We keep getting asked by panel builders for a Type 2 surge protection set that goes straight onto a 60 mm busbar system, with its own backup protection built in, so nobody has to find rail space or run feed cables. Supply is 230/400 V, 50 Hz, three phases plus PEN. The bars run horizontally, flat faces forward, 12, 15, 20, 25 or 30 mm wide and 5 or 10 mm thick. PEN arrives as a separate conductor, 2.5 to 25 mm². Plan on 20,000 sets a year.

Each set gets a 54 mm wide place in the row. Keep it under 240 mm long and no more than 130 mm in front of the bars' front faces; there is 40 mm from those faces to the back plate. It has to go on without tools, with no more than 100 N of push, and a 100 N tug the wrong way mustn't pull it off. Electrically: 350 V continuous, 20 kA nominal at 8/20 µs without the backup opening, and 25 kA available fault current. The fitter must be able to isolate all three phases at the unit and restore them without carrying spares for the backup. When protection on a phase wears out, it must disconnect itself, show which phase it is, and switch a remote changeover contact (250 V, 1 A). The worn bit gets replaced by hand, no tools, under 100 N, and one for another voltage mustn't go in. IP20, overvoltage category III, pollution degree 2, V-0 plastics outside.

We're a normal low-voltage switchgear firm: press shop, moulding, machining, plating and assembly lines here, plus regular suppliers for castings, extrusions, sintered and wound parts, circuit boards and catalogue hardware.

---

## What the bars, the surge and the fault ask

There are three separate duties. The mount must press a contact on each bar, whatever its width or thickness. The surge path must carry 20 kA for microseconds; its heating integral is about 14 × 20² = 5,600 A²s. The backup must ignore that surge, yet break a 25 kA mains fault, whose voltage peaks at 230 × √2 = 325 V to PEN.

## Fitting two devices into 54 mm

| Choice | Taken | Rejected, and why |
|---|---|---|
| Arrangement | Backup and arrester in line across the bars | Side by side: 54 + 37 = 91 mm wide |
| Backup | Three-pole breaker, poles 18 mm wide | Fuse-switch: a blown link needs a spare |
| Structure | Adapter with two 35 mm rails | One housing saves the 10 mm rail height, but the breaker could no longer be calibrated and the arrester tested as separate units |
| Bar fixing | Hooks, springs and a latch | Screw clamps need a tool |

In line, the breaker takes 80 mm and the arrester housing 90 mm, with 22 mm between for the link leads. The adapter must span 2 × 60 + 30 = 150 mm of bars anyway; at 200 mm long it carries both devices.

## Getting onto the bars and staying there

Three hooks, up to 26 mm long with the barrier ribs beside them, pass between the bars; the narrowest gap is 60 − 30 = 30 mm. The set then slides until the bars meet the slot ends. Spacers 5 mm thick sit in the jaws for thin bars and pull out for 10 mm ones, so the front face of either bar lies at the same height.

Each copper contact is 10 × 1.2 mm under a coil spring of 5.4 N/mm. The spring is compressed 4.7 mm as fitted and 0.7 mm more by the bar: 5.4 × 5.4 = 29 N. The three thrust about 88 N against the deck, so four screws hold it as well as snaps.

One latch has a tooth for each bar width. Its pivot lies behind the line of the bar's push, so a tug closes it. At 100 N, a tooth 2 mm deep and 2.5 mm thick bears 20 MPa.

## Passing the surge, breaking the fault

The handle drives a wire link over centre. The link pushes a pawl on a plastic carrier, and the pawl rests on a trip lever. Turning the lever frees the pawl, so the contacts open even with the handle held. They part by 5.5 mm. One insulating rod joins the three trip levers.

Two things turn the lever. A bimetal answers overload. A coil of 4⅔ turns pulls an armature through a 2 mm gap and fires a plastic striker. The striker must travel 1.7 mm to trip, which a pulse of tens of microseconds should not achieve; that needs a test.

The arc runs into 15 steel plates 0.5 mm thick. Their 16 gaps, at 25 to 30 V each, give 400 to 480 V. Mains 10% high peaks at 230 × 1.1 × √2 = 358 V. Twelve plates of 0.8 mm would fill the same height, but their 13 gaps might give only 13 × 25 = 325 V.

## A varistor that takes itself out

Each phase has a plug 11.8 mm wide with a 34 × 34 mm varistor. A sprung strip is soldered to it with alloy that melts at 140 °C. When an aged varistor heats, the strip lifts 2 mm and a sprung flag swings 20° into the gap. The flag also leaves the window and frees a feeler, and any of the three feelers works the signal switch through one rocker.

The strip is 6 × 0.4 = 2.4 mm². One 20 kA surge warms it by about 10 K, taking a beryllium copper half as conductive as copper. A plain copper strip would run cooler but lacks the spring.

A coding pin meets the wrong insert while the plug's blades are still about 3 mm short of their sockets.

## Materials and processes

| Pieces | Material | Process and what it asks |
|---|---|---|
| Adapter body, deck, latch, rails, spacers, pole shells and covers, pawls, handles, handle bar | PA6-GF30 V0 | Injection moulding; draft, cored lumps, slides for side holes |
| Blanks, rail clips, base clip | PA6 V0 | Injection moulding |
| Carriers, trip levers, coil tubes, strikers, feelers, rocker, flags, coding inserts, arrester housing and foot, plug caps and frames | PBT-GF30 V0 | Injection moulding; takes up little water, so small fits hold |
| Bar contacts, contact arms, fixed contacts, coil and bimetal bars, phase bars, PEN bridge, plug tabs | Copper ETP | Stamping; generous bends; silver or tin where contacts need it |
| Sockets; disconnect strips | Phosphor bronze; beryllium copper | Stamping and forming |
| Yokes, terminal cages, arc plates, runners | Steel DC01 | Stamping; cages folded, tapped and case-hardened |
| Bimetals | Bimetal strip | Blanking |
| Cores, armatures | Steel C10C | Cold heading; no undercuts |
| Coils; springs; links | Enamelled copper; spring steel; stainless 304 | Winding and wire bending |
| Arc cheeks | Vulcanised fibre | Die cutting; webs about as wide as the sheet is thick |
| Contact tips | AgSnO2 | Pressing and firing |
| Coupler; signal board | Pultruded GRP; FR4 | Sawing; etching and soldering |

Bought: varistors, microswitch, signal connector, screws, pivot pins, rivets, ferrules, braid, lead wire and the calibration nuts and screws.

A year's 20,000 sets take 900,000 arc plates and 60,000 poles; mould cavities and line capacity have yet to be worked out.

## Order of assembly

1. Solder the earth tab to each varistor and seat it in the plug frame. Fit the flag, solder on the strip with its line tab, add the flag's spring and snap on the cap.
2. Join each breaker current path on the bench. Lay it in its shell with the arc stack and mechanism, then close the cover.
3. Stack three poles, rivet, add coupler, blanks and handle bar; calibrate.
4. Load the arrester foot with bars, cages, board, feelers and rocker; snap on the housing.
5. Load the adapter, screw down the deck, fit the first rail and breaker, connect the leads.
6. Slide the arrester on its rail onto the link leads, screw that rail fast, insert the plugs and test.

## Check against the brief

| Target | Verdict |
|---|---|
| 54 mm wide | Not shown: at 54.0 nominal, moulding tolerance must all run inward, so adapter, deck, rails and poles need a smaller nominal width |
| Under 240 mm long | Met: 217 mm over feed leads and signal plug |
| 130 mm in front of bars | Met: 114 mm with the handle mid-throw |
| 40 mm to back plate | Met: legs reach 32 mm |
| All bar sizes | Met: five latch teeth, two jaw heights |
| PEN 2.5 to 25 mm² | Met for solid and stranded wire up to 6.4 mm thick: cage opens to 7.0 × 6.8 mm and closes to 0.5 mm, and the fork behind it passes 6.5 mm; 25 mm² flexible wire to be tested |
| No tools; 100 N to fit; 100 N tug | The bars need no tool, but the PEN screw does: ask the buyer if it may; forces to be tested, estimated push 75 N |
| 350 V continuous | Met by the varistor's rating |
| 20 kA without opening | To be tested |
| 25 kA fault | To be tested; the arc's 16 × 25 = 400 V exceeds the 358 V peak of high mains |
| Isolate and restore without spares | No spares needed, as nothing is used up; isolation isn't shown until the 5.5 mm contact gap passes an impulse test; relatching after a trip to be tested |
| Disconnect, show, signal | To be tested with aged varistors; switch and connector are rated for 250 V, and the switch for 1 A |
| Plug change by hand; coding | Coding drawn for 350 V only: each other voltage needs its own pin and insert, not in the model yet; estimated push 75 N, to be tested |
| IP20 | To be tested; driver holes are 7.4 mm, wire openings up to 7.6 × 8 mm |
| Category III, degree 2 | To be tested; arrester cages stand 2.2 mm apart, under the 3 mm that 4 kV asks, so insulation relies on the walls between them; clearance and creepage round these must be worked out |
| V-0 outside | Met for our mouldings; order the signal connector, ferrules and leads to the same class |

Weak spots still open:

- The arc plates are only 0.5 mm thick, and a pole that can't quench 25 kA may burst. Before release, the plates must have broken 25 kA without burning through; failing that, they must be thicker and the stack taller.
- The shoulders stand 47 and 46 mm above the rail, not DIN 43880's 44, so a standard cover plate sits further forward. Total depth from the legs is 146 mm mid-throw, too much for a shallow cabinet. The buyer has yet to be asked about both.
- Relatching takes an estimated 4.9 of the return spring's 5.5 Nmm. Unless measured friction bears this out, the spring must be stronger.
- The bimetal needs an estimated 120 K of the 140 K it gets at 1.45 times rated current. If calibration can't make every pole trip there, it must be thinner.
- The cage floors bend at an estimated 490 to 690 MPa at 4.5 Nm, so they depend on case-hardening. Work out case depth and core strength, or thicken the floors.

design.py (build123d, millimetres) builds the pieces and their assembly, and ends with product, the parts list, where each made piece names the folder of its shop programs. Its other words: bodies: what moves as one, the first standing still; joins: how the copies of a body hold; joints: a tree, each at 0 in the pose drawn; after: joints that move first; flexible: thin and springy; stops: copies that meet at the end of a range; loops: pins that close a linkage; couples: gears, screws, belts and cables; followers: pushed along until they touch; springs: their two ends; order: each copy with the way it comes from, and how far; show: about six seconds of the product at work; set: formed after fitting; slings: cloth or cord fast to two bodies; bends: pressed aside as the other moves; yearly: how many are made in a year; spec: the ratings, loads, sizes and flows of such a product; tools: tool points with their payload; harnesses: wires and cables with their ends, holds and runs, cut to length. Part 1 of 3:

FILE: design.py
"""Type 2 surge protection set: 60 mm busbar adapter, three-pole backup breaker, arrester base and three varistor plugs."""
from functools import cache
from math import acos, asin, atan2, cos, degrees, dist, hypot, radians, sin, tan

from build123d import *


DRAFT, CRUSH = 0.5, 0.11
# Adapter: x from the feed end, z from the floor
LENGTH, WIDTH, WALL = 200, 54, 2
BAR_Z, FLOOR_Z, RIM_Z, LEDGE_Z, DECK_Z = 32.5, 35, 49.5, 51, 61.5
BAR_PITCH, BAR_THICK, SPACER_THICK = 60, 10, 5  # 60 mm busbar system, bars 5 or 10 thick
BAR_WIDTHS = (12, 15, 20, 25, 30)
HOOKS = [(34.5 + BAR_PITCH * i, -14.5 + 11.5 * i) for i in range(3)]  # end of each slot, middle of each hook
BAR_TOP = BAR_Z - 0.3  # of a bar that lies on the jaws
HOOK_HALF, JAW_REACH, JAW_FLAT, JAW_LEAD, JAW_Z, JAW_FLOOR = 10, 8.5, 4.4, 1, BAR_TOP - BAR_THICK, 10.5
BARRIERS = [x - 16.8 for x, _ in HOOKS[1:]]
FLUTE_PITCH, HOLE_PITCH, TOOTH_PITCH = 5.8, 5, 2.5
DECK_HALF, DECK_HOLE_Z, DECK_SNAPS = 23, 57, (8.5, 124.5, 176.7)
CLAW_Y, DECK_SCREWS = 21.4, [(40, 5.9), (64, -10), (78, 5.9), (161, -5)]  # the rails hide the screws
LEAD_HOLES = [(6.5, y) for y in (-17, -1, 15)]
CONTACT_X, CONTACT_TAB, CONTACT_DROP = 6.5, 6, 1  # spring from the slot's end, weld tab over the bar, reach into the slot
LATCH_X, LATCH_Y, LATCH_Z, LATCH_SEAT, LATCH_BITE, LATCH_LIFT = 28, 21.75, 29.5, (-2, 7.9), 2, 23
# Rails and devices: x from the middle of the rail, z from its top. IEC 60715 hat, 35 x 7.5
RAIL_Z, BREAKER_X, ARRESTER_X = 71.5, 52.5, 159.5
RAIL_HALF, TROUGH_HALF, RAIL_LIP, RECESS_HALF, CATCH_X, FOOT_Z = 17.5, 13.5, 1, 17.6, 15.5, -5.5
RAIL_SEAT, RAIL_BOTTOM, RAIL_HOLE_Z = DECK_Z - RAIL_Z, -20.3, DECK_HOLE_Z - RAIL_Z
RAIL_HOLES, RAIL_POCKET_Y = (-13, -6, 12.5, 20), 24.5
RAIL_CLAWS = ((-9, -2), (19.5, 24), (27, 34))
RAIL_SCREWS = [(BREAKER_X + RAIL_HOLES[0], 1), (ARRESTER_X + RAIL_HOLES[3], -1)]  # x and side
CLIP_TRAVEL, CLIP_SEATS, CLIP_SPRING_Z, BASE_CLIP_Y, BASE_CLIP_HALF = 2.5, (22, 31), -1.5, 6.5, 10.4
# Terminals
STRIP, STRIP_WIDE, STRIP_BEND = 1.2, 6.4, 1.5
FERRULE_HIGH, DRIVER_HOLE, POLE_SCREW, BASE_SCREW, BASE_STRIP = 3.4, 7.4, 12, 16, 1.5
CAGE_LONG, CAGE_WIDE, CAGE_HIGH, CAGE_WALL, CAGE_BEND, CAGE_LIFT = 9, 6.8, 9, 1.5, 0.75, (-3.6, 2.9)
# Breaker
POLE, SHELL_FLOOR, BREAKER_HALF, NOSE_HALF, SHOULDER_Z, NOSE_Z = 18, 7.5, 40, 22.5, 47, 63
POLES = (-POLE, 0, POLE)
CLAMP_X, WIRE_Z = 33.3, 19.5
LAP, POLE_FLOOR, UNDER_SHOULDER, UNDER_NOSE, IN_NOSE = 4.5, 1.9, 44.8, 61.3, 20.8  # the shell's lip, and the room inside
TONGUE_Z = WIRE_Z + (FERRULE_HIGH + STRIP) / 2
HEAD_ROOF = TONGUE_Z + STRIP / 2 + POLE_SCREW + 4
HUB, SEAL_R = (8.5, 60.5), 6.2
RIVETS, RIVET_SEAT = [HUB, (-4, 29), (-26, 41.5), (-34.5, 9), (25, 4.5)], 7.6
DIMPLES = [(19.5, 58.3), (19.5, 39.7), (-30, 0.3)]
BLANK_X, BLANK_Z, BLANK_PEG_Z, BLANK_THICK = -18.3, (39.2, 55.5), 52, 0.8
DRUM, DRUM_HALF, LEVER_OFF, SWING = 7, 4.1, 44, 92
PIVOT, CRANK, CRANK_OFF, TOGGLE, TOGGLE_OFF = (-8.5, 43), 4.6, 128, 10, 80
PAWL_ARM, PAWL_LEAN, PAWL_LONG, PAWL_SLACK, PAWL_SWING = 4.5, 150, 9.1, 9, 55  # the slack lets it latch again despite all play
CATCH_R, CATCH_LAP, DRIVE_PEG, PAWL_STOP = 6, 7.5, (7.6, 0.3), 3.7
BLADE_OPEN, BLADE_THICK, CLOSED, TRIP_SWING, COUPLER = 14, 1.5, 18, 9, (-7.3, -2.3)
STOP_R, STOP_OFF, STOP_D = 9, 244, 2.4  # the handle's two stop posts
RETURN_R, RETURN_WIRE, RETURN_PITCH, RETURN_TURNS, RETURN_LEGS, RETURN_ARBOR = 3.8, 0.4, 0.5, 3.65, (8.5, 5.5), 6.3
LINK_WIRE, LINK_BEND, LINK_Y, LINK_LEGS = 1.5, 2, -5.65, (8.5, 3.1)
MAIN_SEAT, TRIP_SEAT, TRIP_Y = (-3, 4.7), (8, -3.3), -3.3  # from the pivot
COIL_Z, COIL_R, COIL_WIRE, COIL_TURNS, COIL_LEG, COIL_BAR_X = 36.5, 4.1, 2.2, 4 + 2 / 3, 8.5, 20.4
YOKE_X, TUBE_D, TUBE_BORE, TUBE_X, CORE_LONG, AIR_GAP = (4, 22.4), 5.8, 4.2, (3, 23), 9, 2
NECK_D, NECK_LONG, ARMATURE_LONG, STRIKER_SEAT, TIP = 3.3, 1.6, 9, (2.5, 2), (-4.5, 20)
PLATE_X, PLATE_THICK, PLATE_HALF, CHEEK_THICK, CHEEK_Z, RUNNER_THICK = 12, 0.5, 6.6, 0.8, (2.9, 22.9), 0.8
PLATES = [3.94 + 1.28 * i for i in range(15)]  # 16 gaps of 25 to 30 V outdo the 358 V peak of mains 10% high
BIMETAL_X, BIMETAL_THICK, BIMETAL_PEG, PEG_THICK, BRAID = -18.4, 0.8, (-10.9, -9.3), 1.4, 2.6
ADJUST_X, ADJUST_Z, ADJUST_LONG = -29.2, 5.7, 5  # the calibration nut's seat, and its screw
FIXED_PATH = [(YOKE_X[0], 30.7), (YOKE_X[0], 25), (-3.9, 24), (-3.9, 13), (5.3, 23.6), (18.2, 23.6)]
YOKE_PATH = [(YOKE_X[0], 32), (YOKE_X[0], 43.7), (YOKE_X[1], 43.7), (YOKE_X[1], 32)]  # 2 clear of the coil's far end
COIL_BAR_PATH = [(COIL_BAR_X, 30.7), (COIL_BAR_X, TONGUE_Z), (38.1, TONGUE_Z)]
SUPPORT_PATH = [(-38.1, TONGUE_Z), (-25, TONGUE_Z), (-25, 2.7), (-19, 2.7), (-19, 10.5)]
RUNNER_PATH = [(-17.2, 5.5), (-17.2, 10.5), (-11.5, 15.3), (1, 2.4), (19.5, 2.4)]
# Arrester
BASE_HALF, BASE_WIDE, BASE_TOP, BAY_HALF, BAY_Z, PLATE_Z = 44.5, 37, 46, 21.6, 18, 1.5
PLUG_PITCH, PLUG_HALF, PLUG_WIDE, PLUG_TOP, WINDOW_X = 12, 21.5, 11.8, 68.5, -3.2
PLUGS = (-PLUG_PITCH, 0, PLUG_PITCH)
PLUG_RIB, PLUG_PULL = (3.6, 4.8), 20  # guide ribs, and the guided travel after which a plug lifts out
BASE_CLAMP_X, BASE_WIRE_Z = 36, 16.5
BASE_TONGUE_Z = BASE_WIRE_Z + (FERRULE_HIGH + BASE_STRIP) / 2
BASE_CLAMPS = [(-BASE_CLAMP_X, y) for y in PLUGS] + [(BASE_CLAMP_X, PLUG_PITCH)]
BASE_SNAPS = [(-41.3, 2.5, 2.6, 0.25), (-27, 5.2, 4, 0.55), (0, 5.2, 4.6, 0.7), (27, 5.2, 4, 0.55), (41.3, 2.5, 2.6, 0.25)]  # x, sill, width, barb
SOCKET_X, SOCKET_Z, TAB_THICK, TAB_Y, TAB_TIP = 18.6, 4.2, 0.8, (-3.2, 2.4), 9.5
BASE_BAR_PATH = [(15.5, SOCKET_Z - BASE_STRIP / 2), (26.3, SOCKET_Z - BASE_STRIP / 2), (26.3, BASE_TONGUE_Z), (40.7, BASE_TONGUE_Z)]
POST_X, SILL_Z = (28.8, 31.2), 10.5  # under the terminal tongues; the wire holes' lower edge
FEELER_X, FEELER_GUIDE, FEELER_SEAT, FEELER_RISE, CODE_X, CODE_LONG, ROCKER = -10, 3.5, 8.2, 1.2, 12, 10, (8, 11)
BOARD_X, BOARD_Z, BOARD_Y, BOARD_THICK = (27, 42.4), (-4.2, 21), -6.8, 1.6
PIN_PITCH, HEADER, SWITCH, PLUNGER = 5.08, (36.5, 3.6), (35.5, 13.7), (31.5, 23)
HEADER_PINS = [(HEADER[0], HEADER[1] + PIN_PITCH * i) for i in (-1, 0, 1)]
SWITCH_PINS = [(SWITCH[0] + PIN_PITCH * i, SWITCH[1]) for i in (-1, 0, 1)]
VARISTOR, VARISTOR_Z, VARISTOR_Y, POCKET, WEB_Y = 34, 41.3, (-0.3, 4.1), 34.6, -1.2
LAND_X, LAND_Y, LAND_HALF = 5, 3.5, 12  # the bare terminal on the varistor's back
SOLDER_X, SOLDER_Z = (2.8, 6.3), (47, 53)
FLAG, FLAG_SWING, FLAG_SEAT = (-4, 23.5), 20, (-0.5, 11)
# Compression springs: wire, outside, active coils, free length, fitted length
SPRINGS = {"Bar spring": (1.1, 7, 13, 31.5, 26.8), "Latch spring": (0.7, 4.5, 7, 12.5, 11), "Main spring": (0.7, 4.5, 5.5, 10.6, 9.3),
           "Trip spring": (0.2, 3, 14, 12.5, 7.4), "Armature spring": (0.25, 2.4, 10, 11, 8.5), "Clip spring": (0.5, 3, 8, 10.3, 9),
           "Feeler spring": (0.4, 3.4, 4, 7.1, 4.7), "Flag spring": (0.4, 3, 12, 13.6, 7.6)}

X, Y, Z = Plane.YZ, Plane.XZ, Plane.XY  # sketch planes, by the axis that they are square to


def polar(radius, angle, about=(0, 0)):
    return about[0] + radius * cos(radians(angle)), about[1] + radius * sin(radians(angle))


def heading(start, end):
    return degrees(atan2(end[1] - start[1], end[0] - start[0]))


def turned(point, angle=0, about=(0, 0)):
    return *polar(point[1], angle + 90, polar(point[0], angle, about)), *point[2:]


LINK_FROM, LINK_TO, BLADE_PEG = polar(CRANK, CRANK_OFF, HUB), polar(TOGGLE, TOGGLE_OFF, PIVOT), polar(12.5, 70)
PAWL_PEG = polar(PAWL_ARM, PAWL_LEAN, polar(TOGGLE, TOGGLE_OFF))
CATCH_AT = heading((0, 0), PAWL_PEG) - degrees(acos((hypot(*PAWL_PEG) ** 2 + CATCH_R ** 2 - PAWL_LONG ** 2) / (2 * hypot(*PAWL_PEG) * CATCH_R)))
LINK_SPAN, STOP_LEAD = dist(LINK_FROM, LINK_TO), degrees(asin(STOP_D / STOP_R))
RETURN_START = STOP_OFF + degrees(acos((RETURN_R + (RETURN_WIRE + STOP_D) / 2) / STOP_R))
COIL_X = YOKE_X[0] + (STRIP + COIL_WIRE) / 2
COIL_PITCH = (COIL_BAR_X - YOKE_X[0] - STRIP - COIL_WIRE) / COIL_TURNS
LATCH_AT = (LATCH_X + LATCH_SEAT[0], LATCH_Y, LATCH_Z + LATCH_SEAT[1])
LATCH_POST = LATCH_AT[0] - SPRINGS["Latch spring"][4]


# ---------------------------------------------------------------- sketches and features
def poly(*corners):
    """A closed outline; a corner's third number is its radius."""
    with BuildSketch() as sketch:
        Polygon(*[c[:2] for c in corners], align=None)
        for x, y, radius in (c for c in corners if len(c) == 3):
            fillet(sketch.vertices().sort_by_distance((x, y, 0))[0], radius)
    return sketch.face()


def across_x(side):
    """The way back along the mirror image of half an outline."""
    return [(-x, *rest) for x, *rest in side[::-1]]


def across_y(side):
    return [(x, -y, *rest) for x, y, *rest in side[::-1]]


def rect(x0, x1, y0, y1, *radius):
    return poly(*[(x, y, *radius) for x, y in ((x0, y0), (x1, y0), (x1, y1), (x0, y1))])


def disc(at, d):
    with BuildSketch() as sketch, Locations(at):
        Circle(d / 2)
    return sketch.face()


def ribbed(at, hole, ribs):
    """A peg whose corners crush in a round hole."""
    return poly(*[polar(hole / 2 + CRUSH, 360 * i / ribs, at) for i in range(ribs)])


def slot(a, b, d):
    with BuildSketch() as sketch:
        SlotCenterPoint((Vector(a) + Vector(b)) / 2, b, d)
    return sketch.face()


def band(path, thick=STRIP, bend=STRIP_BEND):
    """The edge view of a strip that is bent along its middle line."""
    points = [Vector(p) for p in path]
    normals = [(b - a).normalized().rotate(Axis.Z, 90) for a, b in zip(points, points[1:])]
    sides = {1: [], -1: []}
    for point, before, after in zip(points, normals[:1] + normals, normals + normals[-1:]):
        for side, corners in sides.items():
            at, turn = point + (before + after) * side * thick / 2 / (1 + before.dot(after)), before.cross(after).Z * side
            corners.append((at.X, at.Y) if before is after else (at.X, at.Y, bend if turn > 0 else bend + thick))
    return poly(*sides[1], *sides[-1][::-1])


def prism(plane, sketch, start, end, taper=DRAFT):
    """A sketch extruded between two places on the plane's axis; it narrows toward the end."""
    axis = Vector(*map(abs, plane.z_dir))
    with BuildPart() as feature:
        extrude(Pos(axis * start) * plane.location * sketch, end - start, dir=axis)
        if taper and abs(end - start) > 3:
            walls = [face for face in feature.faces() if abs(face.normal_at().dot(axis)) < 0.5]
            draft(walls, Plane(axis * start, z_dir=axis * (end - start)), taper)
    return feature.part


def pad(plane, sketches, start, end, taper=DRAFT, both=False, mode=Mode.ADD):
    """Extrudes sketches onto the piece in hand; both: mirrored to the other side too."""
    solids = [prism(plane, s, start, end, taper) for s in (sketches if isinstance(sketches, list) else [sketches])]
    add(solids + [s.mirror(Y) for s in solids if both], mode=mode)


def cut(*feature, **words):
    pad(*feature, **words, mode=Mode.SUBTRACT)


def round_piece(*profile):
    with BuildPart() as piece:
        revolve(Y.location * poly(*profile), Axis.Z)
    return piece.part


def strip(path, wide=STRIP_WIDE, thick=STRIP, bend=STRIP_BEND):
    return prism(Y, band(path, thick, bend), -wide / 2, wide / 2, 0)


def wound(wire, radius, pitch, turns, legs):
    """A coil about z with a straight leg at each end."""
    steps, end = round(12 * turns), 360 * turns
    points = [(radius, -legs[0] * i / 4, 0) for i in (4, 3, 2, 1)]
    points += [(*polar(radius, end * i / steps), pitch * turns * i / steps) for i in range(steps + 1)]
    points += [turned((radius, legs[1] * i / 4, pitch * turns), end) for i in (1, 2, 3, 4)]
    with BuildPart() as coil:
        with BuildLine():
            path = Spline(*points)
        with BuildSketch(Plane(path @ 0, z_dir=path % 0)):
            Circle(wire / 2)
        sweep()
    return coil.part


def make_spring(name):
    wire, outer, _, _, fitted = SPRINGS[name]
    return round_piece((outer / 2 - wire, 0), (outer / 2, 0), (outer / 2, fitted), (outer / 2 - wire, fitted))


# ---------------------------------------------------------------- busbar adapter
def adapter_room():
    """The tub, the hollow hook posts and the contact windows over the jaws"""
    with BuildPart() as room:
        pad(Z, rect(2.3, LENGTH - 2.8, WALL - WIDTH / 2, WIDTH / 2 - WALL, 1), RIM_Z, FLOOR_Z)
        pad(Z, rect(-1, 3, LATCH_Y - 1.6, LATCH_Y + 1.6), RIM_Z, 36)  # its sill stops the latch's tail
        pad(Z, rect(LATCH_X - 5, 73, LATCH_Y - 1.5, LATCH_Y + 1.5), FLOOR_Z, LATCH_Z - 4)
        pad(Z, rect(LATCH_POST, LATCH_X - 3, LATCH_Y - 2.4, LATCH_Y + 2.4), FLOOR_Z, FLOOR_Z - 1.3)  # its spring dips here
        pad(Y, Pos(LATCH_X, LATCH_Z) * poly((-1.6, -1.6, 1.5), (1.6, -1.6, 1.5), (1.7, 6), (-1.7, 6)), LATCH_Y - 3.1, LATCH_Y + 3.1, 0)  # its cradle
        pad(Z, rect(-1, 3, -24, -22.8), RIM_Z, FLOOR_Z + 1)  # lets the side wall spring over the deck's first barb
        for x, y in HOOKS:
            pad(Z, rect(x - 12.6, x - 2.4, y - 7.8, y + 7.8, 1), FLOOR_Z, 8.7)
            pad(Z, rect(x - 9, x - 2.8, y - 5, y + 5), 8.7, 5.5)
            pad(Z, rect(x - 0.1, x + 16.5, y - HOOK_HALF - 0.2, y + HOOK_HALF + 0.2), FLOOR_Z, JAW_Z)
            side = [(0.1, 8), (5.5, 8), (5.5, 7.1), (9, 7.4)]
            pad(Z, Pos(x, y) * poly(*side, *across_y(side)), JAW_Z, JAW_FLOOR)
            pad(Z, rect(x + 1.6, x + 6, y - 5.5, y + 5.5), JAW_FLOOR, 5.5)
            pad(Y, Pos(x, JAW_Z) * jaw_ramp(), y - HOOK_HALF, y + HOOK_HALF, 0)
    return room.part


def jaw_ramp():
    """It wedges the bar up against its contact."""
    return poly((JAW_FLAT, 0), (JAW_REACH, -JAW_LEAD), (JAW_REACH, 0))


def spigot_window():
    return prism(Z, rect(LATCH_POST, LATCH_POST + 2, LATCH_Y - 1, LATCH_Y + 1), BAR_Z, LATCH_AT[2] - 1, 0)


def make_adapter_body():
    side = WIDTH / 2
    with BuildPart() as body:
        barriers = [p for x in BARRIERS for p in ((x, BAR_Z), (x + 0.1, 25.5, 1), (x + 2.3, 25.5, 1), (x + 2.4, BAR_Z))]
        pad(Y, poly((0, RIM_Z), (0.5, 0), (2.5, 0), (2.8, BAR_Z), *barriers, (LENGTH - 4, BAR_Z, 3), (LENGTH - 3.6, 0),
                    (LENGTH - 0.5, 0), (LENGTH, RIM_Z)), -side, side, 0)
        cut(Z, rect(LENGTH - 8, LENGTH - 2.5, WALL - side, side - WALL), 0, BAR_Z)
        pad(X, poly((side, BAR_Z), (side - WALL, BAR_Z), (side - 1.8, 11.5), (side, 11.5)), 2, 19, 0, both=True)  # skirts
        for x, y in HOOKS:
            pad(Z, rect(x - 15, x + JAW_REACH, y - HOOK_HALF, y + HOOK_HALF, 0.8), BAR_Z, 6.5)
            pad(Y, poly((x - 13, 6.5), (x - 10, 3, 1), (x + 6, 3, 1), (x + 9, 6.5, 1), (x + 8.8, JAW_FLOOR), (x, JAW_FLOOR)), y - 7.2, y + 7.2, 0)  # skid
            cut(Z, rect(x - 1.3, x + 0.6, y - 2.2, y + 2.2), 3, JAW_FLOOR + 1.7)  # for the spacer's toe
        pad(Z, rect(LATCH_X - 4.5, LATCH_X + 5, LATCH_Y - 4.3, LATCH_Y + 4.3), BAR_Z, LATCH_Z - 4)  # lugs for the latch
        add([adapter_room(), spigot_window()], mode=Mode.SUBTRACT)
        # Walls between the leads, screw bosses, seats for the contacts and for the latch's spring
        pad(Z, [rect(19, x + 26, y + 10.3, y + 11.4) for x, y in HOOKS[:2]], FLOOR_Z, RIM_Z)
        pad(Z, [rect(2, 25, LATCH_Y - 3.8, LATCH_Y - 2.5), rect(44, 75, LATCH_Y - 3, LATCH_Y - 1.7)], FLOOR_Z, RIM_Z)
        pad(Z, [disc(at, 6.2) for at in DECK_SCREWS], FLOOR_Z, RIM_Z)
        cut(Z, [disc(at, 2.4) for at in DECK_SCREWS], RIM_Z, FLOOR_Z + 2)
        pad(Z, [rect(x, x + 2, 14.3, 19.5) for x in (55, 104)], FLOOR_Z, 44)  # keep the longest lead by its wall
        for x, y in HOOKS:
            pad(Z, [rect(x - 2.3, x - 0.2, y - 7, y + 7), rect(x + 17.5, x + 23, y - 7, y + 7)], FLOOR_Z, 41)
            cut(Z, rect(x - 3, x + 1, y - 5.2, y + 5.2), 41, 37.3)
            cut(Z, rect(x + 17, x + 21.2, y - 5.2, y + 5.2), 41, FLOOR_Z)
        pad(Z, rect(LATCH_POST - 2, LATCH_POST, LATCH_Y - 3, LATCH_Y + 3.5), FLOOR_Z, LATCH_AT[2] + 1.9)
        pad(X, Pos(LATCH_AT[1:]) * rect(-0.8, 0.8, -1, 1), LATCH_POST - 1, LATCH_POST + 1.8)
        # Sides: fluted band, snap windows, slots and holes that take a side module
        cut(Y, [rect(0.7 + FLUTE_PITCH * i, 4.7 + FLUTE_PITCH * i, 44.3, RIM_Z) for i in range(34)], side, side - 0.6, both=True)
        cut(Y, [rect(x - 1.8, x + 1.8, 46.6, 48.2) for x in DECK_SNAPS], side, side - 2.5, both=True)
        cut(Y, [rect(x, x + 3, BAR_Z, 42.5) for x in (81.5, 182.7)], side, side - 1.2, both=True)
        cut(Y, rect(181, 187.7, BAR_Z, 34), side, side - 5, 0, both=True)
        for d, deep in ((5, 0.7), (2.4, 2.5)):
            cut(Y, [disc((x, 40), d) for x in (75.4, 192.7)], side, side - deep, both=True)
        # End leg: notch and two flutes
        cut(X, poly((-4, 0), (4, 0), (3.6, 3.7, 0.8), (-3.6, 3.7, 0.8)), LENGTH, LENGTH - 3)
        cut(Z, rect(LENGTH - 1.1, LENGTH + 2, 6.5, 11), 0, RIM_Z - 1, both=True)
    return body.part


def deck_room():
    side = [(WALL, WIDTH / 2 - 3.5), (29, WIDTH / 2 - 3.5), (31.5, DECK_HALF - 3.5), (LENGTH - WALL, DECK_HALF - 3.5)]
    return prism(Z, poly(*side, *across_y(side)), RIM_Z, DECK_Z - WALL)


def deck_wells():
    return [prism(Z, disc(at, 6.2), DECK_Z, RIM_Z + WALL) for at in DECK_SCREWS]


def make_deck():
    step = 33.5
    side = [(0, WIDTH / 2), (step, WIDTH / 2), (step, DECK_HALF), (LENGTH, DECK_HALF)]
    holes = [disc((39.5 + HOLE_PITCH * i, DECK_HOLE_Z), 2.3) for i in range(32)]
    with BuildPart() as deck:
        pad(Z, rect(0, LENGTH, -WIDTH / 2, WIDTH / 2), RIM_Z, LEDGE_Z)
        pad(Z, poly(*side, *across_y(side)), LEDGE_Z, DECK_Z)
        with BuildPart(mode=Mode.SUBTRACT):  # a facet on each corner of the step
            pad(Z, rect(step - 9, step + 1, DECK_HALF, WIDTH / 2), LEDGE_Z, DECK_Z, 0)
            split(bisect_by=Plane((step, WIDTH / 2, LEDGE_Z + 1), z_dir=(3, 6, 2)))
            mirror(about=Y)
        add(deck_room(), mode=Mode.SUBTRACT)
        pad(Z, [disc(at, 8.8) for at in DECK_SCREWS], DECK_Z - WALL, RIM_Z)  # screws here take the bar springs' thrust
        add(deck_wells(), mode=Mode.SUBTRACT)
        cut(Z, [disc(at, 3.2) for at in DECK_SCREWS], RIM_Z, RIM_Z + WALL)
        for x, s in RAIL_SCREWS:  # blind bosses
            pad(Z, rect(x - 3, x + 3, s * 13, s * 20), DECK_Z - WALL, DECK_HOLE_Z - 3)
            cut(Y, disc((x, DECK_HOLE_Z), 2.3), s * DECK_HALF, s * 14.3, 0)
        cut(Y, rect(34, LENGTH, LEDGE_Z, LEDGE_Z + 2), DECK_HALF, CLAW_Y - 0.2, both=True)  # toothed groove for the rails
        cut(Y, [rect(36 + TOOTH_PITCH * i, 37.6 + TOOTH_PITCH * i, LEDGE_Z, LEDGE_Z + 2) for i in range(65)], DECK_HALF, CLAW_Y - 0.9, both=True)
        cut(Y, holes, DECK_HALF, DECK_HALF - 4, 0)
        cut(Y, holes[2:], -DECK_HALF, 4 - DECK_HALF, 0)  # none points at the live spring of L1
        cut(Z, [disc(at, 8) for at in LEAD_HOLES], DECK_Z, DECK_Z - WALL)
        # Spring guides, keeper for the latch, snap tabs
        pad(Z, [disc((x + CONTACT_X, y), 9.8) for x, y in HOOKS], DECK_Z - WALL, 44)
        pad(Z, Pos(HOOKS[0]) * rect(CONTACT_X - 3, CONTACT_X + 3, -5.5, -3), DECK_Z - WALL, RIM_Z)
        cut(Z, [disc((x + CONTACT_X, y), 7.6) for x, y in HOOKS], 44, DECK_Z - WALL)
        pad(Z, rect(LATCH_X - 9, LATCH_X + 3, LATCH_Y - 1.2, LATCH_Y + 0.2), DECK_Z - WALL, RIM_Z)
        for x in DECK_SNAPS:
            pad(X, poly((23.6, RIM_Z), (23.7, 46), (24.8, 46), (24.8, 46.7), (25.5, 47.8), (25.5, 48.2), (24.8, 48.2), (24.8, RIM_Z)),
                x - 1.5, x + 1.5, both=True)
    return deck.part


def rail_room():
    with BuildPart() as room:
        pad(Z, rect(-20, 44, -DECK_HALF - 0.2, DECK_HALF + 0.2), RAIL_BOTTOM, RAIL_SEAT)
        pad(Z, [rect(s * (TROUGH_HALF - 0.1), s * 17.8, -17, 17) for s in (-1, 1)], RAIL_SEAT, -RAIL_LIP)
    return room.part


def claw_windows():
    return [prism(Z, rect(a, b, s * 20, s * (DECK_HALF + 0.3)), -7, RAIL_BOTTOM + 1.7) for a, b in RAIL_CLAWS for s in (-1, 1)]


def make_rail():
    side, z = WIDTH / 2, RAIL_HOLE_Z
    hat = [(TROUGH_HALF, -8), (TROUGH_HALF, -RAIL_LIP), (RAIL_HALF, -RAIL_LIP), (RAIL_HALF, 0), (TROUGH_HALF - RAIL_LIP, 0, 0.5), (11, -7, 0.5)]
    with BuildPart() as rail:
        pad(Y, poly((-RAIL_HALF, -8), (-RAIL_HALF, RAIL_BOTTOM), (-1.5, RAIL_BOTTOM), (-0.5, -18.6), (5, -18.6), (6, RAIL_BOTTOM),
                    (38, RAIL_BOTTOM), (39.8, -16), (39.8, -9.5), (41.3, -8), (41.3, -5.9, 0.8), (38.5, -5.9, 0.8), (37.5, -8),
                    *hat, *across_x(hat)), -side, side, 0)
        add([rail_room(), *claw_windows()], mode=Mode.SUBTRACT)
        pad(Z, [rect(a + 0.2, b - 0.2, CLAW_Y, DECK_HALF + 0.5) for a, b in RAIL_CLAWS], RAIL_BOTTOM, RAIL_BOTTOM + 1.7, both=True)
        pockets = [(x - 3, x + 3) for x in RAIL_HOLES] + [(26, 36)]
        cut(Y, [rect(a, b, z - 3.2, z + 3.4) for a, b in pockets], side, RAIL_POCKET_Y, both=True)
        cut(Y, [disc((x, z), 3.1) for x in RAIL_HOLES] + [slot((29, z), (33, z), 3.1)], RAIL_POCKET_Y, DECK_HALF, both=True)
        cut(Y, rect(0.8, 4.6, z - 2.8, z + 4.3), side, DECK_HALF, both=True)
    return rail.part


def make_spacer():
    """For 5 mm bars; two sprung legs click it into its jaw, and let it pull out. Origin at the slot's end, on the jaw."""
    low = JAW_FLOOR - JAW_Z + 0.1
    side = [(4.6, low), (4.6, 0), (5.6, 0), (5.6, low), (6.8, low), (6.8, 0), (9.7, 0), (9.7, SPACER_THICK, 0.8)]
    with BuildPart() as spacer:
        for end in (0.3, JAW_REACH):
            pad(X, poly(*side, *across_x(side)), JAW_FLAT, end)
        cut(Y, Pos(0, SPACER_THICK) * jaw_ramp(), -HOOK_HALF, HOOK_HALF, 0)
        cut(X, [rect(9.3, 10, z, z + 0.8) for z in (1, 2.8)], 0, JAW_REACH, 0, both=True)  # ribbed grip
        # Cores, detents, and a toe that keeps it down
        cut(X, [rect(0.7, 3.4, low + 1.5, SPACER_THICK - 2), rect(4.8, 8.2, 1.5, SPACER_THICK - 1.7)], 0.3, 6.5, both=True)
        pad(Z, poly((2.4, 6.6), (4.1, 7.5), (4.6, 7.5), (6.2, 6.6)), low + 0.1, low + 3, both=True)
        pad(X, rect(-2, 2, low + 0.1, low + 1.4), 0.5, -1.1)
    return spacer.part


def make_bar_contact():
    """Origin at the slot's end, on the bar; the bar lifts it by its ramp"""
    heel, sole = FLOOR_Z - BAR_Z + STRIP / 2, STRIP / 2 - CONTACT_DROP
    return strip([(-9, CONTACT_TAB), (0.8, CONTACT_TAB), (0.8, sole), (10.7, sole), (16, heel), (21, heel)], 10)


def make_latch():
    """A hook with an undercut tooth for each width of bar. Its pivot lies under the line of the bar's push, which so draws it shut;
    a thumb on its tail lifts it clear"""
    top, back, lift, teeth = BAR_TOP - LATCH_Z, RIM_Z - LATCH_Z - 0.2, 0, []
    for wide in BAR_WIDTHS:  # each tooth is set out as the latch stands on that bar
        edge = HOOKS[0][0] + wide + 0.4 - LATCH_X
        teeth += [turned(p, -lift) for p in ((edge + 0.3, top + 0.2), (edge, top - LATCH_BITE), (edge + 1, top - LATCH_BITE + 0.1))]
        lift += degrees(LATCH_BITE / edge)
    nose = [turned(p, -LATCH_LIFT) for p in ((43, top + 0.8, 1), (43, 11, 3), (12, back, 3))]
    heel = (back * tan(radians(LATCH_LIFT / 2)), back, back)  # an arc about the pivot, by which the deck keeps it in its cradle
    x, z = LATCH_SEAT
    with BuildPart() as latch:
        pad(Y, [disc((0, 0), 6.4), poly((x, 0), (3, -1), (5.5, top + 0.4), *teeth, *nose, heel, (-33, back, 1), (-33, 17), (-24, 17),
                                        (x, 14.5, 1.5), (x, z + 0.9), (x - 1.8, z + 0.7), (x - 1.8, z - 0.7), (x, z - 0.9))], -1.25, 1.25)
        pad(Y, [disc((0, 0), 3), Pos(9, FLOOR_Z - LATCH_Z) * rect(0, 3, 0, 2)], 0, 2.9, both=True)  # trunnions, and a stop on the floor
        pad(Y, rect(-33, -29.3, back - 2, back, 0.8), 0, 4.5, both=True)
    return latch.part


# ---------------------------------------------------------------- pieces that both devices use
def clip_way():
    return poly((15, -4.4), (46, -4.4), (46, -1.1), (34.5 + CLIP_TRAVEL, -1.1), (34.5 + CLIP_TRAVEL, 0.2), (32.5, 0.2), (32.5, -2.7),
                (CLIP_SEATS[1], -2.7), (CLIP_SEATS[1], 0.2), (19.4, 0.2), (19.4, -0.5), (15, -0.5))


def make_rail_clip(end=BREAKER_HALF + 4, half=7.2, eye=(-5.5, 5.5)):
    """The wedge behind its nose clamps the rail's lip, so that the device stays where it is put."""
    nose = [(RAIL_HALF + 0.7, 0.3 - RAIL_LIP), (RAIL_HALF - 0.7, -0.3 - RAIL_LIP), (CATCH_X, -1.3), (CATCH_X, -1.7), (18.2, -4.2)]
    with BuildPart() as clip:
        pad(Y, poly(*nose, (end, -4.2), (end, -1.3), (34.5, -1.3), (34.5, -0.1), (33, -0.1),
                    (33, -3.05), (28.3, -3.05), (28.3, -0.1), (20, -0.1), (20, -0.7)), -half, half, 0)
        cut(Z, rect(CLIP_SEATS[0], 29, -1.7, 1.7), -0.1, -3.05)  # spring pocket
        cut(Z, rect(21.3, 27, 3, half - 1.3), -0.1, -3.05, both=True)
        cut(Z, rect(end - 3.2, end - 1.7, *eye), -1.3, -4.2)  # for a screwdriver, which passes beside the lead
    return clip.part


def make_base_clip():
    """Its eye stands clear of the housing, between the signal plug and the PEN wire"""
    end = BASE_HALF + 4
    with BuildPart() as clip:
        add(make_rail_clip(end, BASE_CLIP_HALF, (-9.1, -4.9)))
        cut(Z, poly((end, -4.2), (end, BASE_CLIP_HALF), (BASE_HALF - 1, BASE_CLIP_HALF), (BASE_HALF - 1, -1)), 0, FOOT_Z, 0)
    return clip.part


def make_cage():
    """Lift cage of folded strip, tapped M5 through its two lapped ends; origin on its floor"""
    y, floor, roof = (CAGE_WIDE + CAGE_WALL) / 2, -CAGE_WALL / 2, CAGE_HIGH + CAGE_WALL / 2
    lap = roof + CAGE_WALL + 0.1
    with BuildPart() as cage:
        pad(X, band([(3, roof), (-y, roof), (-y, floor), (y, floor), (y, lap), (-y, lap)], CAGE_WALL, CAGE_BEND), -CAGE_LONG / 2, CAGE_LONG / 2, 0)
        cut(Z, disc((0, 0), 5), CAGE_HIGH - 1, lap + 1, 0)
    return cage.part


def make_pen_cage():
    """Its apron shuts the wire hole under it as it rises"""
    x, half = CAGE_LONG / 2 + 0.2 + CAGE_BEND + CAGE_WALL / 2, CAGE_WIDE / 2 - CAGE_BEND
    with BuildPart() as cage:
        add([make_cage(), strip([(0, -CAGE_WALL / 2), (x, -CAGE_WALL / 2), (x, -7)], 2 * half, CAGE_WALL, CAGE_BEND)])
    return cage.part


# ---------------------------------------------------------------- breaker
def pole_outline():
    end, nose, hub = BREAKER_HALF, NOSE_HALF, HUB[0]
    side = [(end, 39), (end - 0.6, 40), (end - 0.6, 42), (end, 43), (end, SHOULDER_Z, 1), (nose, SHOULDER_Z), (nose, NOSE_Z, 0.8)]
    return poly((-end, -2.5, 1), (-28, -4.5, 20), (-15.7, -3.2), (-15.7, -2), (-16.3, -1.2), (-RECESS_HALF, -1.2), (-RECESS_HALF, 0),
                (-15.5, 0), (-15.5, 3, 0.8), (-12.8, 3, 0.8), (-12.8, 0), (RECESS_HALF, 0), (RECESS_HALF, -1.2), (18.6, -2),
                (17.7, -4.2), (19.5, FOOT_Z), (end, FOOT_Z, 1), *side, (hub + 7.5, NOSE_Z), (hub, 69.3, 2.5), (hub - 7.5, NOSE_Z), *across_x(side))


def over_notch(inset):
    """The floor's way over the notch beside the hook."""
    return [(-17.2 + inset, POLE_FLOOR - inset), (-17.2 + inset, 4.7 - inset), (-11.1 - inset, 4.7 - inset), (-11.1 - inset, POLE_FLOOR - inset)]


def lips():
    """The inner half of the shell's wall runs on into the cover wherever live metal is near, for 6.3 of creepage"""
    x, z, end, t = IN_NOSE, UNDER_SHOULDER, CLAMP_X + 5, 0.8
    shoulder = [(x, z), (28.2, z), (28.2, z + t), (x + t, z + t)]
    terminal = [(end, WIRE_Z + 2), (end + t, WIRE_Z + 2), (end + t, 38.7), (end + 0.2, 39.7), (end + 0.2, z), (end - 1.1, z), (end - 1.1, HEAD_ROOF), (end, HEAD_ROOF)]
    return [poly(*shoulder, (x + t, 55), (x, 55)), poly(*terminal), poly(*across_x(terminal)),
            poly(*across_x(shoulder), (-x, UNDER_NOSE), (0.2, UNDER_NOSE), (0.2, UNDER_NOSE + t), (-x - t, UNDER_NOSE + t)),
            poly((-26.8, POLE_FLOOR - t), *over_notch(t), (22.5, POLE_FLOOR - t), (22.5, POLE_FLOOR), *over_notch(0)[::-1], (-26.8, POLE_FLOOR))]


@cache
def half_pole():
    """What shell and cover share, drawn on the +y side of their joint."""
    out, floor, hub = POLE / 2, SHELL_FLOOR, HUB[0]
    with BuildPart() as half:
        pad(Y, pole_outline(), 0, out)
        side = [(27, UNDER_SHOULDER), (IN_NOSE, UNDER_SHOULDER), (IN_NOSE, UNDER_NOSE), (hub + 7.5, UNDER_NOSE)]
        cut(Y, poly((-27, POLE_FLOOR), *over_notch(0), (38.7, POLE_FLOOR), (38.7, 10.2), (27, 10.2), *side,
                    (hub + 3.2, 64.7), (hub - 3.2, 64.7), (hub - 7.5, 61.7), (hub - 7.5, UNDER_NOSE), *across_x(side[:3])), 0, floor)
        cut(Y, [clip_way(), poly((-38.6, -1.2), (-28.3, -3), (-28.3, 10.2), (-38.6, 10.2)), rect(-27, -19, -2.4, 0)], 0, floor)
        cut(Y, rect(38, 41, POLE_FLOOR, POLE_FLOOR + 3), 0, 6)  # gas vent
        for s in (-1, 1):  # terminal chambers, cage guides, wire and screwdriver holes
            x = s * CLAMP_X
            side = [(5, 11.5), (5, HEAD_ROOF), (3.9, HEAD_ROOF), (3.9, 45.7)]
            cut(Y, Pos(x, 0) * poly(*side, *across_x(side)), 0, floor)
            pad(Y, rect(x - 0.6, x + 0.6, 11, HEAD_ROOF), floor, 5.1)
            pad(Y, Pos(x, TONGUE_Z + STRIP / 2 + POLE_SCREW) * rect(-5.2, 5.2, -1.7, -0.2), floor, 2.8)  # takes the screwdriver's push
            cut(Y, rect(s * 38, s * 41, WIRE_Z - 5.5, WIRE_Z + 2), 0, 3.5)
            cut(Z, disc((x, 0), DRIVER_HOLE), SHOULDER_Z, 45)
            cut(Y, rect(s * 24.4, s * 25.6, SHOULDER_Z - 0.5, 48), 0, 6)
        # Bosses, the handle's stops, spring seat, and keepers that the current path is pushed into
        pad(Y, rect(BLANK_X - 3.9, BLANK_X + 5.3, BLANK_Z[0] - 1, BLANK_Z[1] + 1), floor, floor - 0.3)
        pad(Y, [disc(at, 8) for at in RIVETS], floor, 6.5)
        pad(Y, [disc(at, 5) for at in DIMPLES] + [disc((BLANK_X, BLANK_PEG_Z), 4)], floor, 6.5)
        pad(Y, [disc(at, 4.8) for at in DIMPLES], floor, 5.4)
        pad(Y, [slot(polar(STOP_R, a, HUB), polar(STOP_R + 1.5, a, HUB), STOP_D) for a in (STOP_OFF, STOP_OFF + SWING + 2 * STOP_LEAD)], floor, 0)
        pad(Y, [rect(-22, -18.9, 43.7, 51.2), rect(2.2, 7, 42, 45.5), rect(15, 18, 42, 45.5), rect(17.3, 19.3, 21.6, 25.2),
                rect(TUBE_X[1] + 1.2, TUBE_X[1] + 2.8, 34, 39), rect(-3.3, -1, 18.5, 23.6), rect(-27.5, -23.2, 14, 16), rect(18.3, 20.6, 1, 4),
                rect(ADJUST_X - 1, -26.4, 1, ADJUST_Z + 3.2)], floor, 0)
        cut(X, disc((0, PIVOT[1] + MAIN_SEAT[1]), 5), -18.6, -IN_NOSE)
        cut(Y, Pos(ADJUST_X, ADJUST_Z) * rect(0, 1.7, -2.05, 2.05), 0, 2.4)
        cut(X, disc((0, ADJUST_Z), 2.2), -BREAKER_HALF, -26, 0)  # for the calibration screw and its key
        cut(Y, Pos(RUNNER_PATH[-1]) * rect(-2, 0.2, -0.5, 0.45), 0, STRIP_WIDE / 2 + 0.1)
        for path, wide in ((FIXED_PATH, STRIP_WIDE), (COIL_BAR_PATH, STRIP_WIDE), (SUPPORT_PATH, STRIP_WIDE), (YOKE_PATH, 10)):
            cut(Y, band(path, STRIP + 0.1, STRIP_BEND - 0.05), 0, wide / 2)
        pad(Y, [rect(PLATE_X + a, PLATE_X + a + 1.2, 1, 24) for a in (-5.8, 4.6)]
            + [rect(PLATE_X - 5.8, PLATE_X + 6.5, z, z + 1.2) for z in (CHEEK_Z[0] - 1.3, CHEEK_Z[1] + 0.1)], floor, 6.7)
        cut(Y, [disc(HUB, 2 * DRUM + 0.6), rect(hub - 7.3, hub + 7.3, HUB[1], 70)], 0, DRUM_HALF + 0.2)
        # Side face
        cut(Y, [disc(at, 6) for at in RIVETS], out, RIVET_SEAT)
        cut(Y, [disc(at, 2.8) for at in DIMPLES], out, 6.3)
        cut(Y, disc(polar(SEAL_R, 90, HUB), 1.4), out, 0, 0)  # for a sealing wire
        pad(Y, rect(-22, -18, 60.3, 62), floor, 5.4)
        cut(Y, disc((-20.4, 62.4), 2.4), out, 6.3)
        cut(Y, rect(BLANK_X - 4.3, BLANK_X + 4.2, *BLANK_Z), out, out - BLANK_THICK)
        cut(Y, [slot(turned(COUPLER, 0, PIVOT), turned(COUPLER, -CLOSED - TRIP_SWING, PIVOT), 2.9), disc((BLANK_X, BLANK_PEG_Z), 2)], out, 6.5)
        cut(Y, [rect(s * 36.8, s * 41, a, a + 10) for s in (-1, 1) for a in (11.5, 22.5)] + [disc((25.5, 41), 5), disc((33.5, 1.8), 4.5)], out, out - 0.4)
        cut(Y, [disc((25.5, 41), 1.2), rect(37.6, 38.8, 41.5, 44.5), disc((-38.4, 41.6), 1)], out, out - 0.8)
    return half.part


def rivet_holes():
    return [prism(Y, disc(at, 2.85), POLE / 2, -7) for at in RIVETS]


def trip_spring_seat():
    x, z = turned(TRIP_SEAT, 0, PIVOT)
    cup = [(2.8, 1.3), (1.7, 1.3), (1.7, 0.1)]
    return Pos(x, z - SPRINGS["Trip spring"][4]) * poly((-2.8, -2.3), (2.8, -1.3), *cup, *across_x(cup))


def make_pole_shell():
    stop = Pos(turned(polar(3.15, 0, BLADE_PEG), 0, PIVOT))
    with BuildPart() as shell:
        add(half_pole())
        pad(Y, lips(), 0, -LAP)
        # Insulating sleeves over the rivets, the handle's axle among them; seat of the trip spring, pivot boss, blade stop
        pad(Y, [disc(at, 4.55) for at in RIVETS], 6.5, -6.5)
        pad(Y, disc(HUB, RETURN_ARBOR), 6.5, DRUM_HALF + 0.2)  # centres the handle's spring, so that its legs stay on their pegs
        pad(Y, Pos(RIVETS[4]) * rect(-1.8, 1.8, -3.5, -1), SHELL_FLOOR, 0)
        pad(Y, trip_spring_seat(), SHELL_FLOOR, -5.5)
        pad(Y, disc(PIVOT, 5), SHELL_FLOOR, 0.9)
        pad(Y, stop * rect(0, 2, -2, 7.3), SHELL_FLOOR, 0)
        pad(Y, stop * rect(0.07, 1.9, -1.9, 5), 0, -0.7)
        cut(Y, disc(PIVOT, 2.05), 0, 8, 0)
        add(rivet_holes(), mode=Mode.SUBTRACT)
    return shell.part


def make_pole_cover():
    with BuildPart() as cover:
        add(half_pole().mirror(Y))
        # Sockets that overlap the shell's sleeves by 6.5, and the rebate for its lips
        pad(Y, [disc(at, 6.4) for at in RIVETS[1:]] + [Pos(RIVETS[2]) * rect(-2, 4.5, 2.2, 4)], -6.5, 0)
        cut(Y, [disc(at, 4.65) for at in RIVETS[1:]], 0, -6.5)
        cut(Y, [offset(lip, 0.1, kind=Kind.INTERSECTION, mode=Mode.PRIVATE) for lip in lips()], 0, -LAP - 0.1)
        cut(Y, trip_spring_seat(), 0, -5.6)
        cut(Y, rect(-38.5, -31, ADJUST_Z - 1, ADJUST_Z + 2), 0, -1.1)  # the calibrating key passes here
        pad(Y, disc(PIVOT, 5), -SHELL_FLOOR, -6.2)
        cut(Y, slot(LINK_FROM, polar(3, heading(LINK_FROM, LINK_TO), LINK_FROM), LINK_WIRE + 0.6), 0, -6.6)  # room for the link
        pad(Y, slot((-16, 53.5), (-3, 55.5), 2.4), -SHELL_FLOOR, -6.55)  # keeps link and pawl in
        cut(Y, disc(PIVOT, 2.1), -6.2, -8.1)
        cut(Y, [disc(at, 2.6) for at in RIVETS], -POLE / 2, 0, 0)
    return cover.part


def make_blank():
    with BuildPart() as blank:
        pad(Y, rect(-4.1, 4.1, BLANK_Z[0] + 0.1, BLANK_Z[1] - 0.1), 0, BLANK_THICK)
        pad(Y, ribbed((0, BLANK_PEG_Z), 2, 6), BLANK_THICK, 2.4)
    return blank.part


def make_handle():
    peg = RETURN_START + 360 * RETURN_TURNS + degrees(acos((RETURN_R + RETURN_WIRE / 2 + 0.8) / 6))
    with BuildPart() as handle:
        lever = poly(*[turned(p, LEVER_OFF) for p in ((5, -1.6), (12, -1.6), (12, 1.6), (5, 1.6))])
        lug = slot(polar(6, STOP_OFF + STOP_LEAD), polar(STOP_R, STOP_OFF + STOP_LEAD), STOP_D)
        pad(Y, [disc((0, 0), 2 * DRUM), lever, lug], 0, DRUM_HALF, both=True)
        cut(Y, [disc(polar(4.6, a), 2.2) for a in (LEVER_OFF, 168, 255, 305)], DRUM_HALF, 0.7, both=True)
        cut(Y, [slot(polar(SEAL_R - 0.2, a), polar(DRUM, a), 1.5) for a in (90, 90 - SWING)], DRUM_HALF, 0, both=True)  # the sealing wire, off and on
        cut(Y, disc(polar(4.6, peg), 2.2), -DRUM_HALF, 0)
        pad(Y, disc(polar(6, peg), 1.6), 0, DRUM_HALF + 1)  # for the return spring
        cut(Y, [disc((0, 0), 4.7), disc(polar(CRANK, CRANK_OFF), LINK_WIRE + 0.2)], -DRUM_HALF, DRUM_HALF, 0)
    return handle.part


def make_handle_bar():
    """z runs out along the levers, from the handles' axis."""
    with BuildPart() as bar:
        pad(Z, rect(-3.3, 3.3, -26, 26, 0.8), 8.3, 13.8)
        pad(Y, poly((-3.3, 8), (3.3, 8), (3.2, 13.8, 2.6), (-3.2, 13.8, 2.6)), -27, 27, 0, mode=Mode.INTERSECT)
        side = [(1.65, -DRUM_HALF - 0.1), (1.65, -0.5), (1.6 - CRUSH, 0), (1.65, 0.5), (1.65, DRUM_HALF + 0.1)]  # with a crush rib
        cut(Z, [Pos(0, y) * poly(*side, *across_x(side)) for y in POLES], 8.3, 12)
        cut(Z, [rect(-1.6, 1.6, 5.6, 12.4), rect(-1.6, 1.6, 23.3, 24.7)], 8.3, 12, both=True)
    return bar.part


def make_handle_spring():
    return wound(RETURN_WIRE, RETURN_R, RETURN_PITCH, RETURN_TURNS, RETURN_LEGS)


def make_link():
    """Wire staple from the handle to the pawl"""
    with BuildPart() as link:
        with BuildLine():
            FilletPolyline((0, LINK_LEGS[0]), (0, 0), (LINK_SPAN, 0), (LINK_SPAN, LINK_LEGS[1]), radius=LINK_BEND)
        with BuildSketch(Y.offset(-LINK_LEGS[0])):
            Circle(LINK_WIRE / 2)
        sweep()
    return link.part


def make_carrier():
    """Its pegs drive the contact arm, carry and stop the pawl, and take the trip lever along on opening"""
    with BuildPart() as carrier:
        pad(Y, [disc((0, 0), 5.4), disc(PAWL_PEG, 4.8), disc(BLADE_PEG, 5), slot((0, 0), DRIVE_PEG, 3.4),
                poly((-2, 0), (2.2, -0.8), (6.4, 10.8), (3.5, 14.7), (-1.5, 14.7), (-3, 11), (-0.6, 7.5))], -2.4, -0.85)
        pad(Y, disc(BLADE_PEG, 2.6), -0.85, 1.2)
        pad(Y, disc(PAWL_PEG, 3), -2.4, -6.3)
        pad(Y, [disc(DRIVE_PEG, 2.2), disc(polar(PAWL_STOP, 23, PAWL_PEG), 1.8)], -2.4, -4.4)
        pad(Y, disc((0, 0), 3.8), -2.4, -6.15)  # a long hub, on which the trip lever turns freely
        cut(Y, disc((0, 0), 2.2), -6.15, -0.85, 0)
    return carrier.part


def make_pawl():
    """The link pushes its middle and its tip bears on the catch, with a third of the force; the ramped end latches it again"""
    front, back, eye = TRIP_Y - 0.8, TRIP_Y + 0.8, polar(-PAWL_ARM, PAWL_LEAN)
    tip = heading(PAWL_PEG, polar(CATCH_R, CATCH_AT)) + PAWL_SLACK
    with BuildPart() as pawl:
        pad(Y, [disc(eye, 3.8), slot((0, 0), polar(PAWL_STOP, 110), 1.8),
                poly(*[turned(p, tip) for p in ((0, -1.6), (PAWL_LONG, 0), (PAWL_LONG - 1.8, 3, 0.4), (0, 2.2))])], front, back)
        pad(Y, disc((0, 0), 5.2), back, -6.4)
        cut(Y, [disc((0, 0), 3.2), disc(eye, LINK_WIRE + 0.2)], -6.4, back, 0)
    return pawl.part

def make_trip_lever():
    """Its greased rim is the pawl's catch; armature, bimetal or coupler turn it from under the tip"""
    front, back, (x, z), top = TRIP_Y - 0.8, TRIP_Y + 0.8, TRIP_SEAT, DRIVE_PEG[1] - 1.1
    off = Rot(0, 0, -CLOSED)  # the tail is sized as it stands with the breaker on
    peg = off * slot(BIMETAL_PEG, polar(1, -90, BIMETAL_PEG), PEG_THICK)  # flat, to clear the rivet's socket as the pawl latches again
    with BuildPart() as lever:
        pad(Y, disc((0, 0), 2 * CATCH_R), front, back)
        pad(Y, poly((0, 0), polar(10, -20), polar(10, CATCH_AT + CATCH_LAP)), front, back, mode=Mode.INTERSECT)
        pad(Y, [poly((0, top), (x + 1.5, top), (x + 1.5, z), (x + 0.7, z), (x + 0.5, z - 1.5), (x - 0.5, z - 1.5), (x - 0.7, z), (0, z)),
                off * poly((0, 0), (4.5, 0), (4.5, -8), (1, -8), (BIMETAL_PEG[0], -10.3), (-8, -4), (-7.3, -0.8)),
                off * slot(BIMETAL_PEG, (-6, -4), PEG_THICK), peg], front, back)
        pad(Y, disc((0, 0), 6), back, -5.9)
        pad(Y, off * disc(COUPLER, 4.2), back, -7)
        pad(Y, [off * rect(3, 4.5, -8, -5), peg], back, 1.2)  # paddle for the armature, peg for the bimetal
        cut(Y, [disc((0, 0), 4), off * disc(COUPLER, 1.98)], -7, back, 0)
        chamfer(lever.edges().group_by(Axis.Y)[0].sort_by(SortBy.LENGTH)[0], 0.5)  # leads the coupler in
        cut(Y, off * Pos(COUPLER) * rect(-3, 0, -0.5, 0.5), -7, back)  # split, so that it springs onto the coupler
    return lever.part


def make_coupler():
    """Trips all poles together; the two blanks keep it in"""
    end = 1.5 * POLE - BLANK_THICK - 0.2
    return prism(Y, disc((0, 0), 2), -end, end, 0)


def make_contact_arm():
    """Moving contact; its slot lets the main spring press it on once it has touched"""
    x, z = MAIN_SEAT
    arm = [(-3, -5), (-3, -17, 3), (-1.5, -25.5, 1), (3, -23.8, 1), (3, -21.5, 1), (0.8, -17, 2), (0.1, -6.5, 2)]
    with BuildPart() as blade:
        pad(Y, [disc(BLADE_PEG, 6.4),
                poly(*[turned(p, -BLADE_OPEN) for p in arm], (4.9, -2.6, 2), (7, 11), (2, 12), (0, 8, 1), (x, 7.4), (x, z + 1.1), (x - 1.8, z + 0.9),
                     (x - 1.8, z - 0.9), (x, z - 1.1), (x, 0))], -BLADE_THICK / 2, BLADE_THICK / 2)
        cut(Y, [disc(BLADE_PEG, 2.8), slot((0, 0), polar(1.9, -16), 2.2)], -BLADE_THICK / 2, BLADE_THICK / 2)
    return blade.part


def make_fixed_contact():
    return strip(FIXED_PATH)  # its horn is the upper arc runner


def make_contact_tip():
    return prism(Z, rect(-2, 2, -2.2, 2.2, 0.4), 0, 0.8)  # its tin oxide keeps it from welding to the arm


def make_coil_bar():
    return strip(COIL_BAR_PATH)


def make_coil():
    return wound(COIL_WIRE, COIL_R, COIL_PITCH, COIL_TURNS, (COIL_LEG, COIL_LEG))  # enamelled, but for the welded ends


def make_yoke():
    with BuildPart() as yoke:
        add(strip(YOKE_PATH, 10))
        for x, d in zip(YOKE_X, (NECK_D, TUBE_D)):
            cut(X, disc((0, COIL_Z), d), x - 1, x + 1)
    return yoke.part


def make_coil_tube():
    long, out, bore = TUBE_X[1] - TUBE_X[0], TUBE_D / 2 + 0.03, TUBE_BORE / 2
    return round_piece((bore, NECK_LONG), (out, NECK_LONG), (out, long), (3.7, long), (3.7, long + 1), (0, long + 1), (0, long), (bore - 0.08, long), (bore, CORE_LONG))


def make_core():
    """Its neck is riveted into the yoke"""
    neck, out = NECK_D / 2 - 0.02, TUBE_BORE / 2 - 0.03
    return round_piece((0.9, 0), (neck, 0), (neck, NECK_LONG), (out, NECK_LONG), (out, CORE_LONG, 0.2), (1.3, CORE_LONG), (1.3, 2.5), (0.9, 2.5))


def make_armature():
    d, deep = STRIKER_SEAT
    return round_piece((0, deep), (d / 2, deep), (d / 2, 0), (1.95, 0, 0.2), (1.95, ARMATURE_LONG, 0.2), (0, ARMATURE_LONG))


def make_striker():
    """Of plastic, so that no flux goes round the air gap"""
    d, deep = STRIKER_SEAT
    return round_piece((0, -17.7), (0.75, -17.7), (0.75, 0), (d / 2 + 0.04, 0), (d / 2 + 0.04, deep, 0.3), (0, deep))


def make_bimetal_bar():
    """It hangs from its keeper. The set screw, turned once and lacquered, pushes its foot in, which tips the bimetal toward the peg
    by 1.4 a turn"""
    return strip(SUPPORT_PATH)


def make_bimetal():
    """Specific deflection 20e-6 / K, 0.6 ohm mm2 / m. The active layer faces the contact arm (+x), so that heat bends it toward the peg (-x);
    the cut corner keys it in the brazing jig"""
    half = STRIP_WIDE / 2
    side = [(half, 25), (2.2, 30), (2.2, 36.5, 0.5)]
    return prism(X, poly((-half, 7), (1.5 - half, 5.5), (half, 5.5, 0.5), *side, *across_x(side)), BIMETAL_X, BIMETAL_X + BIMETAL_THICK)
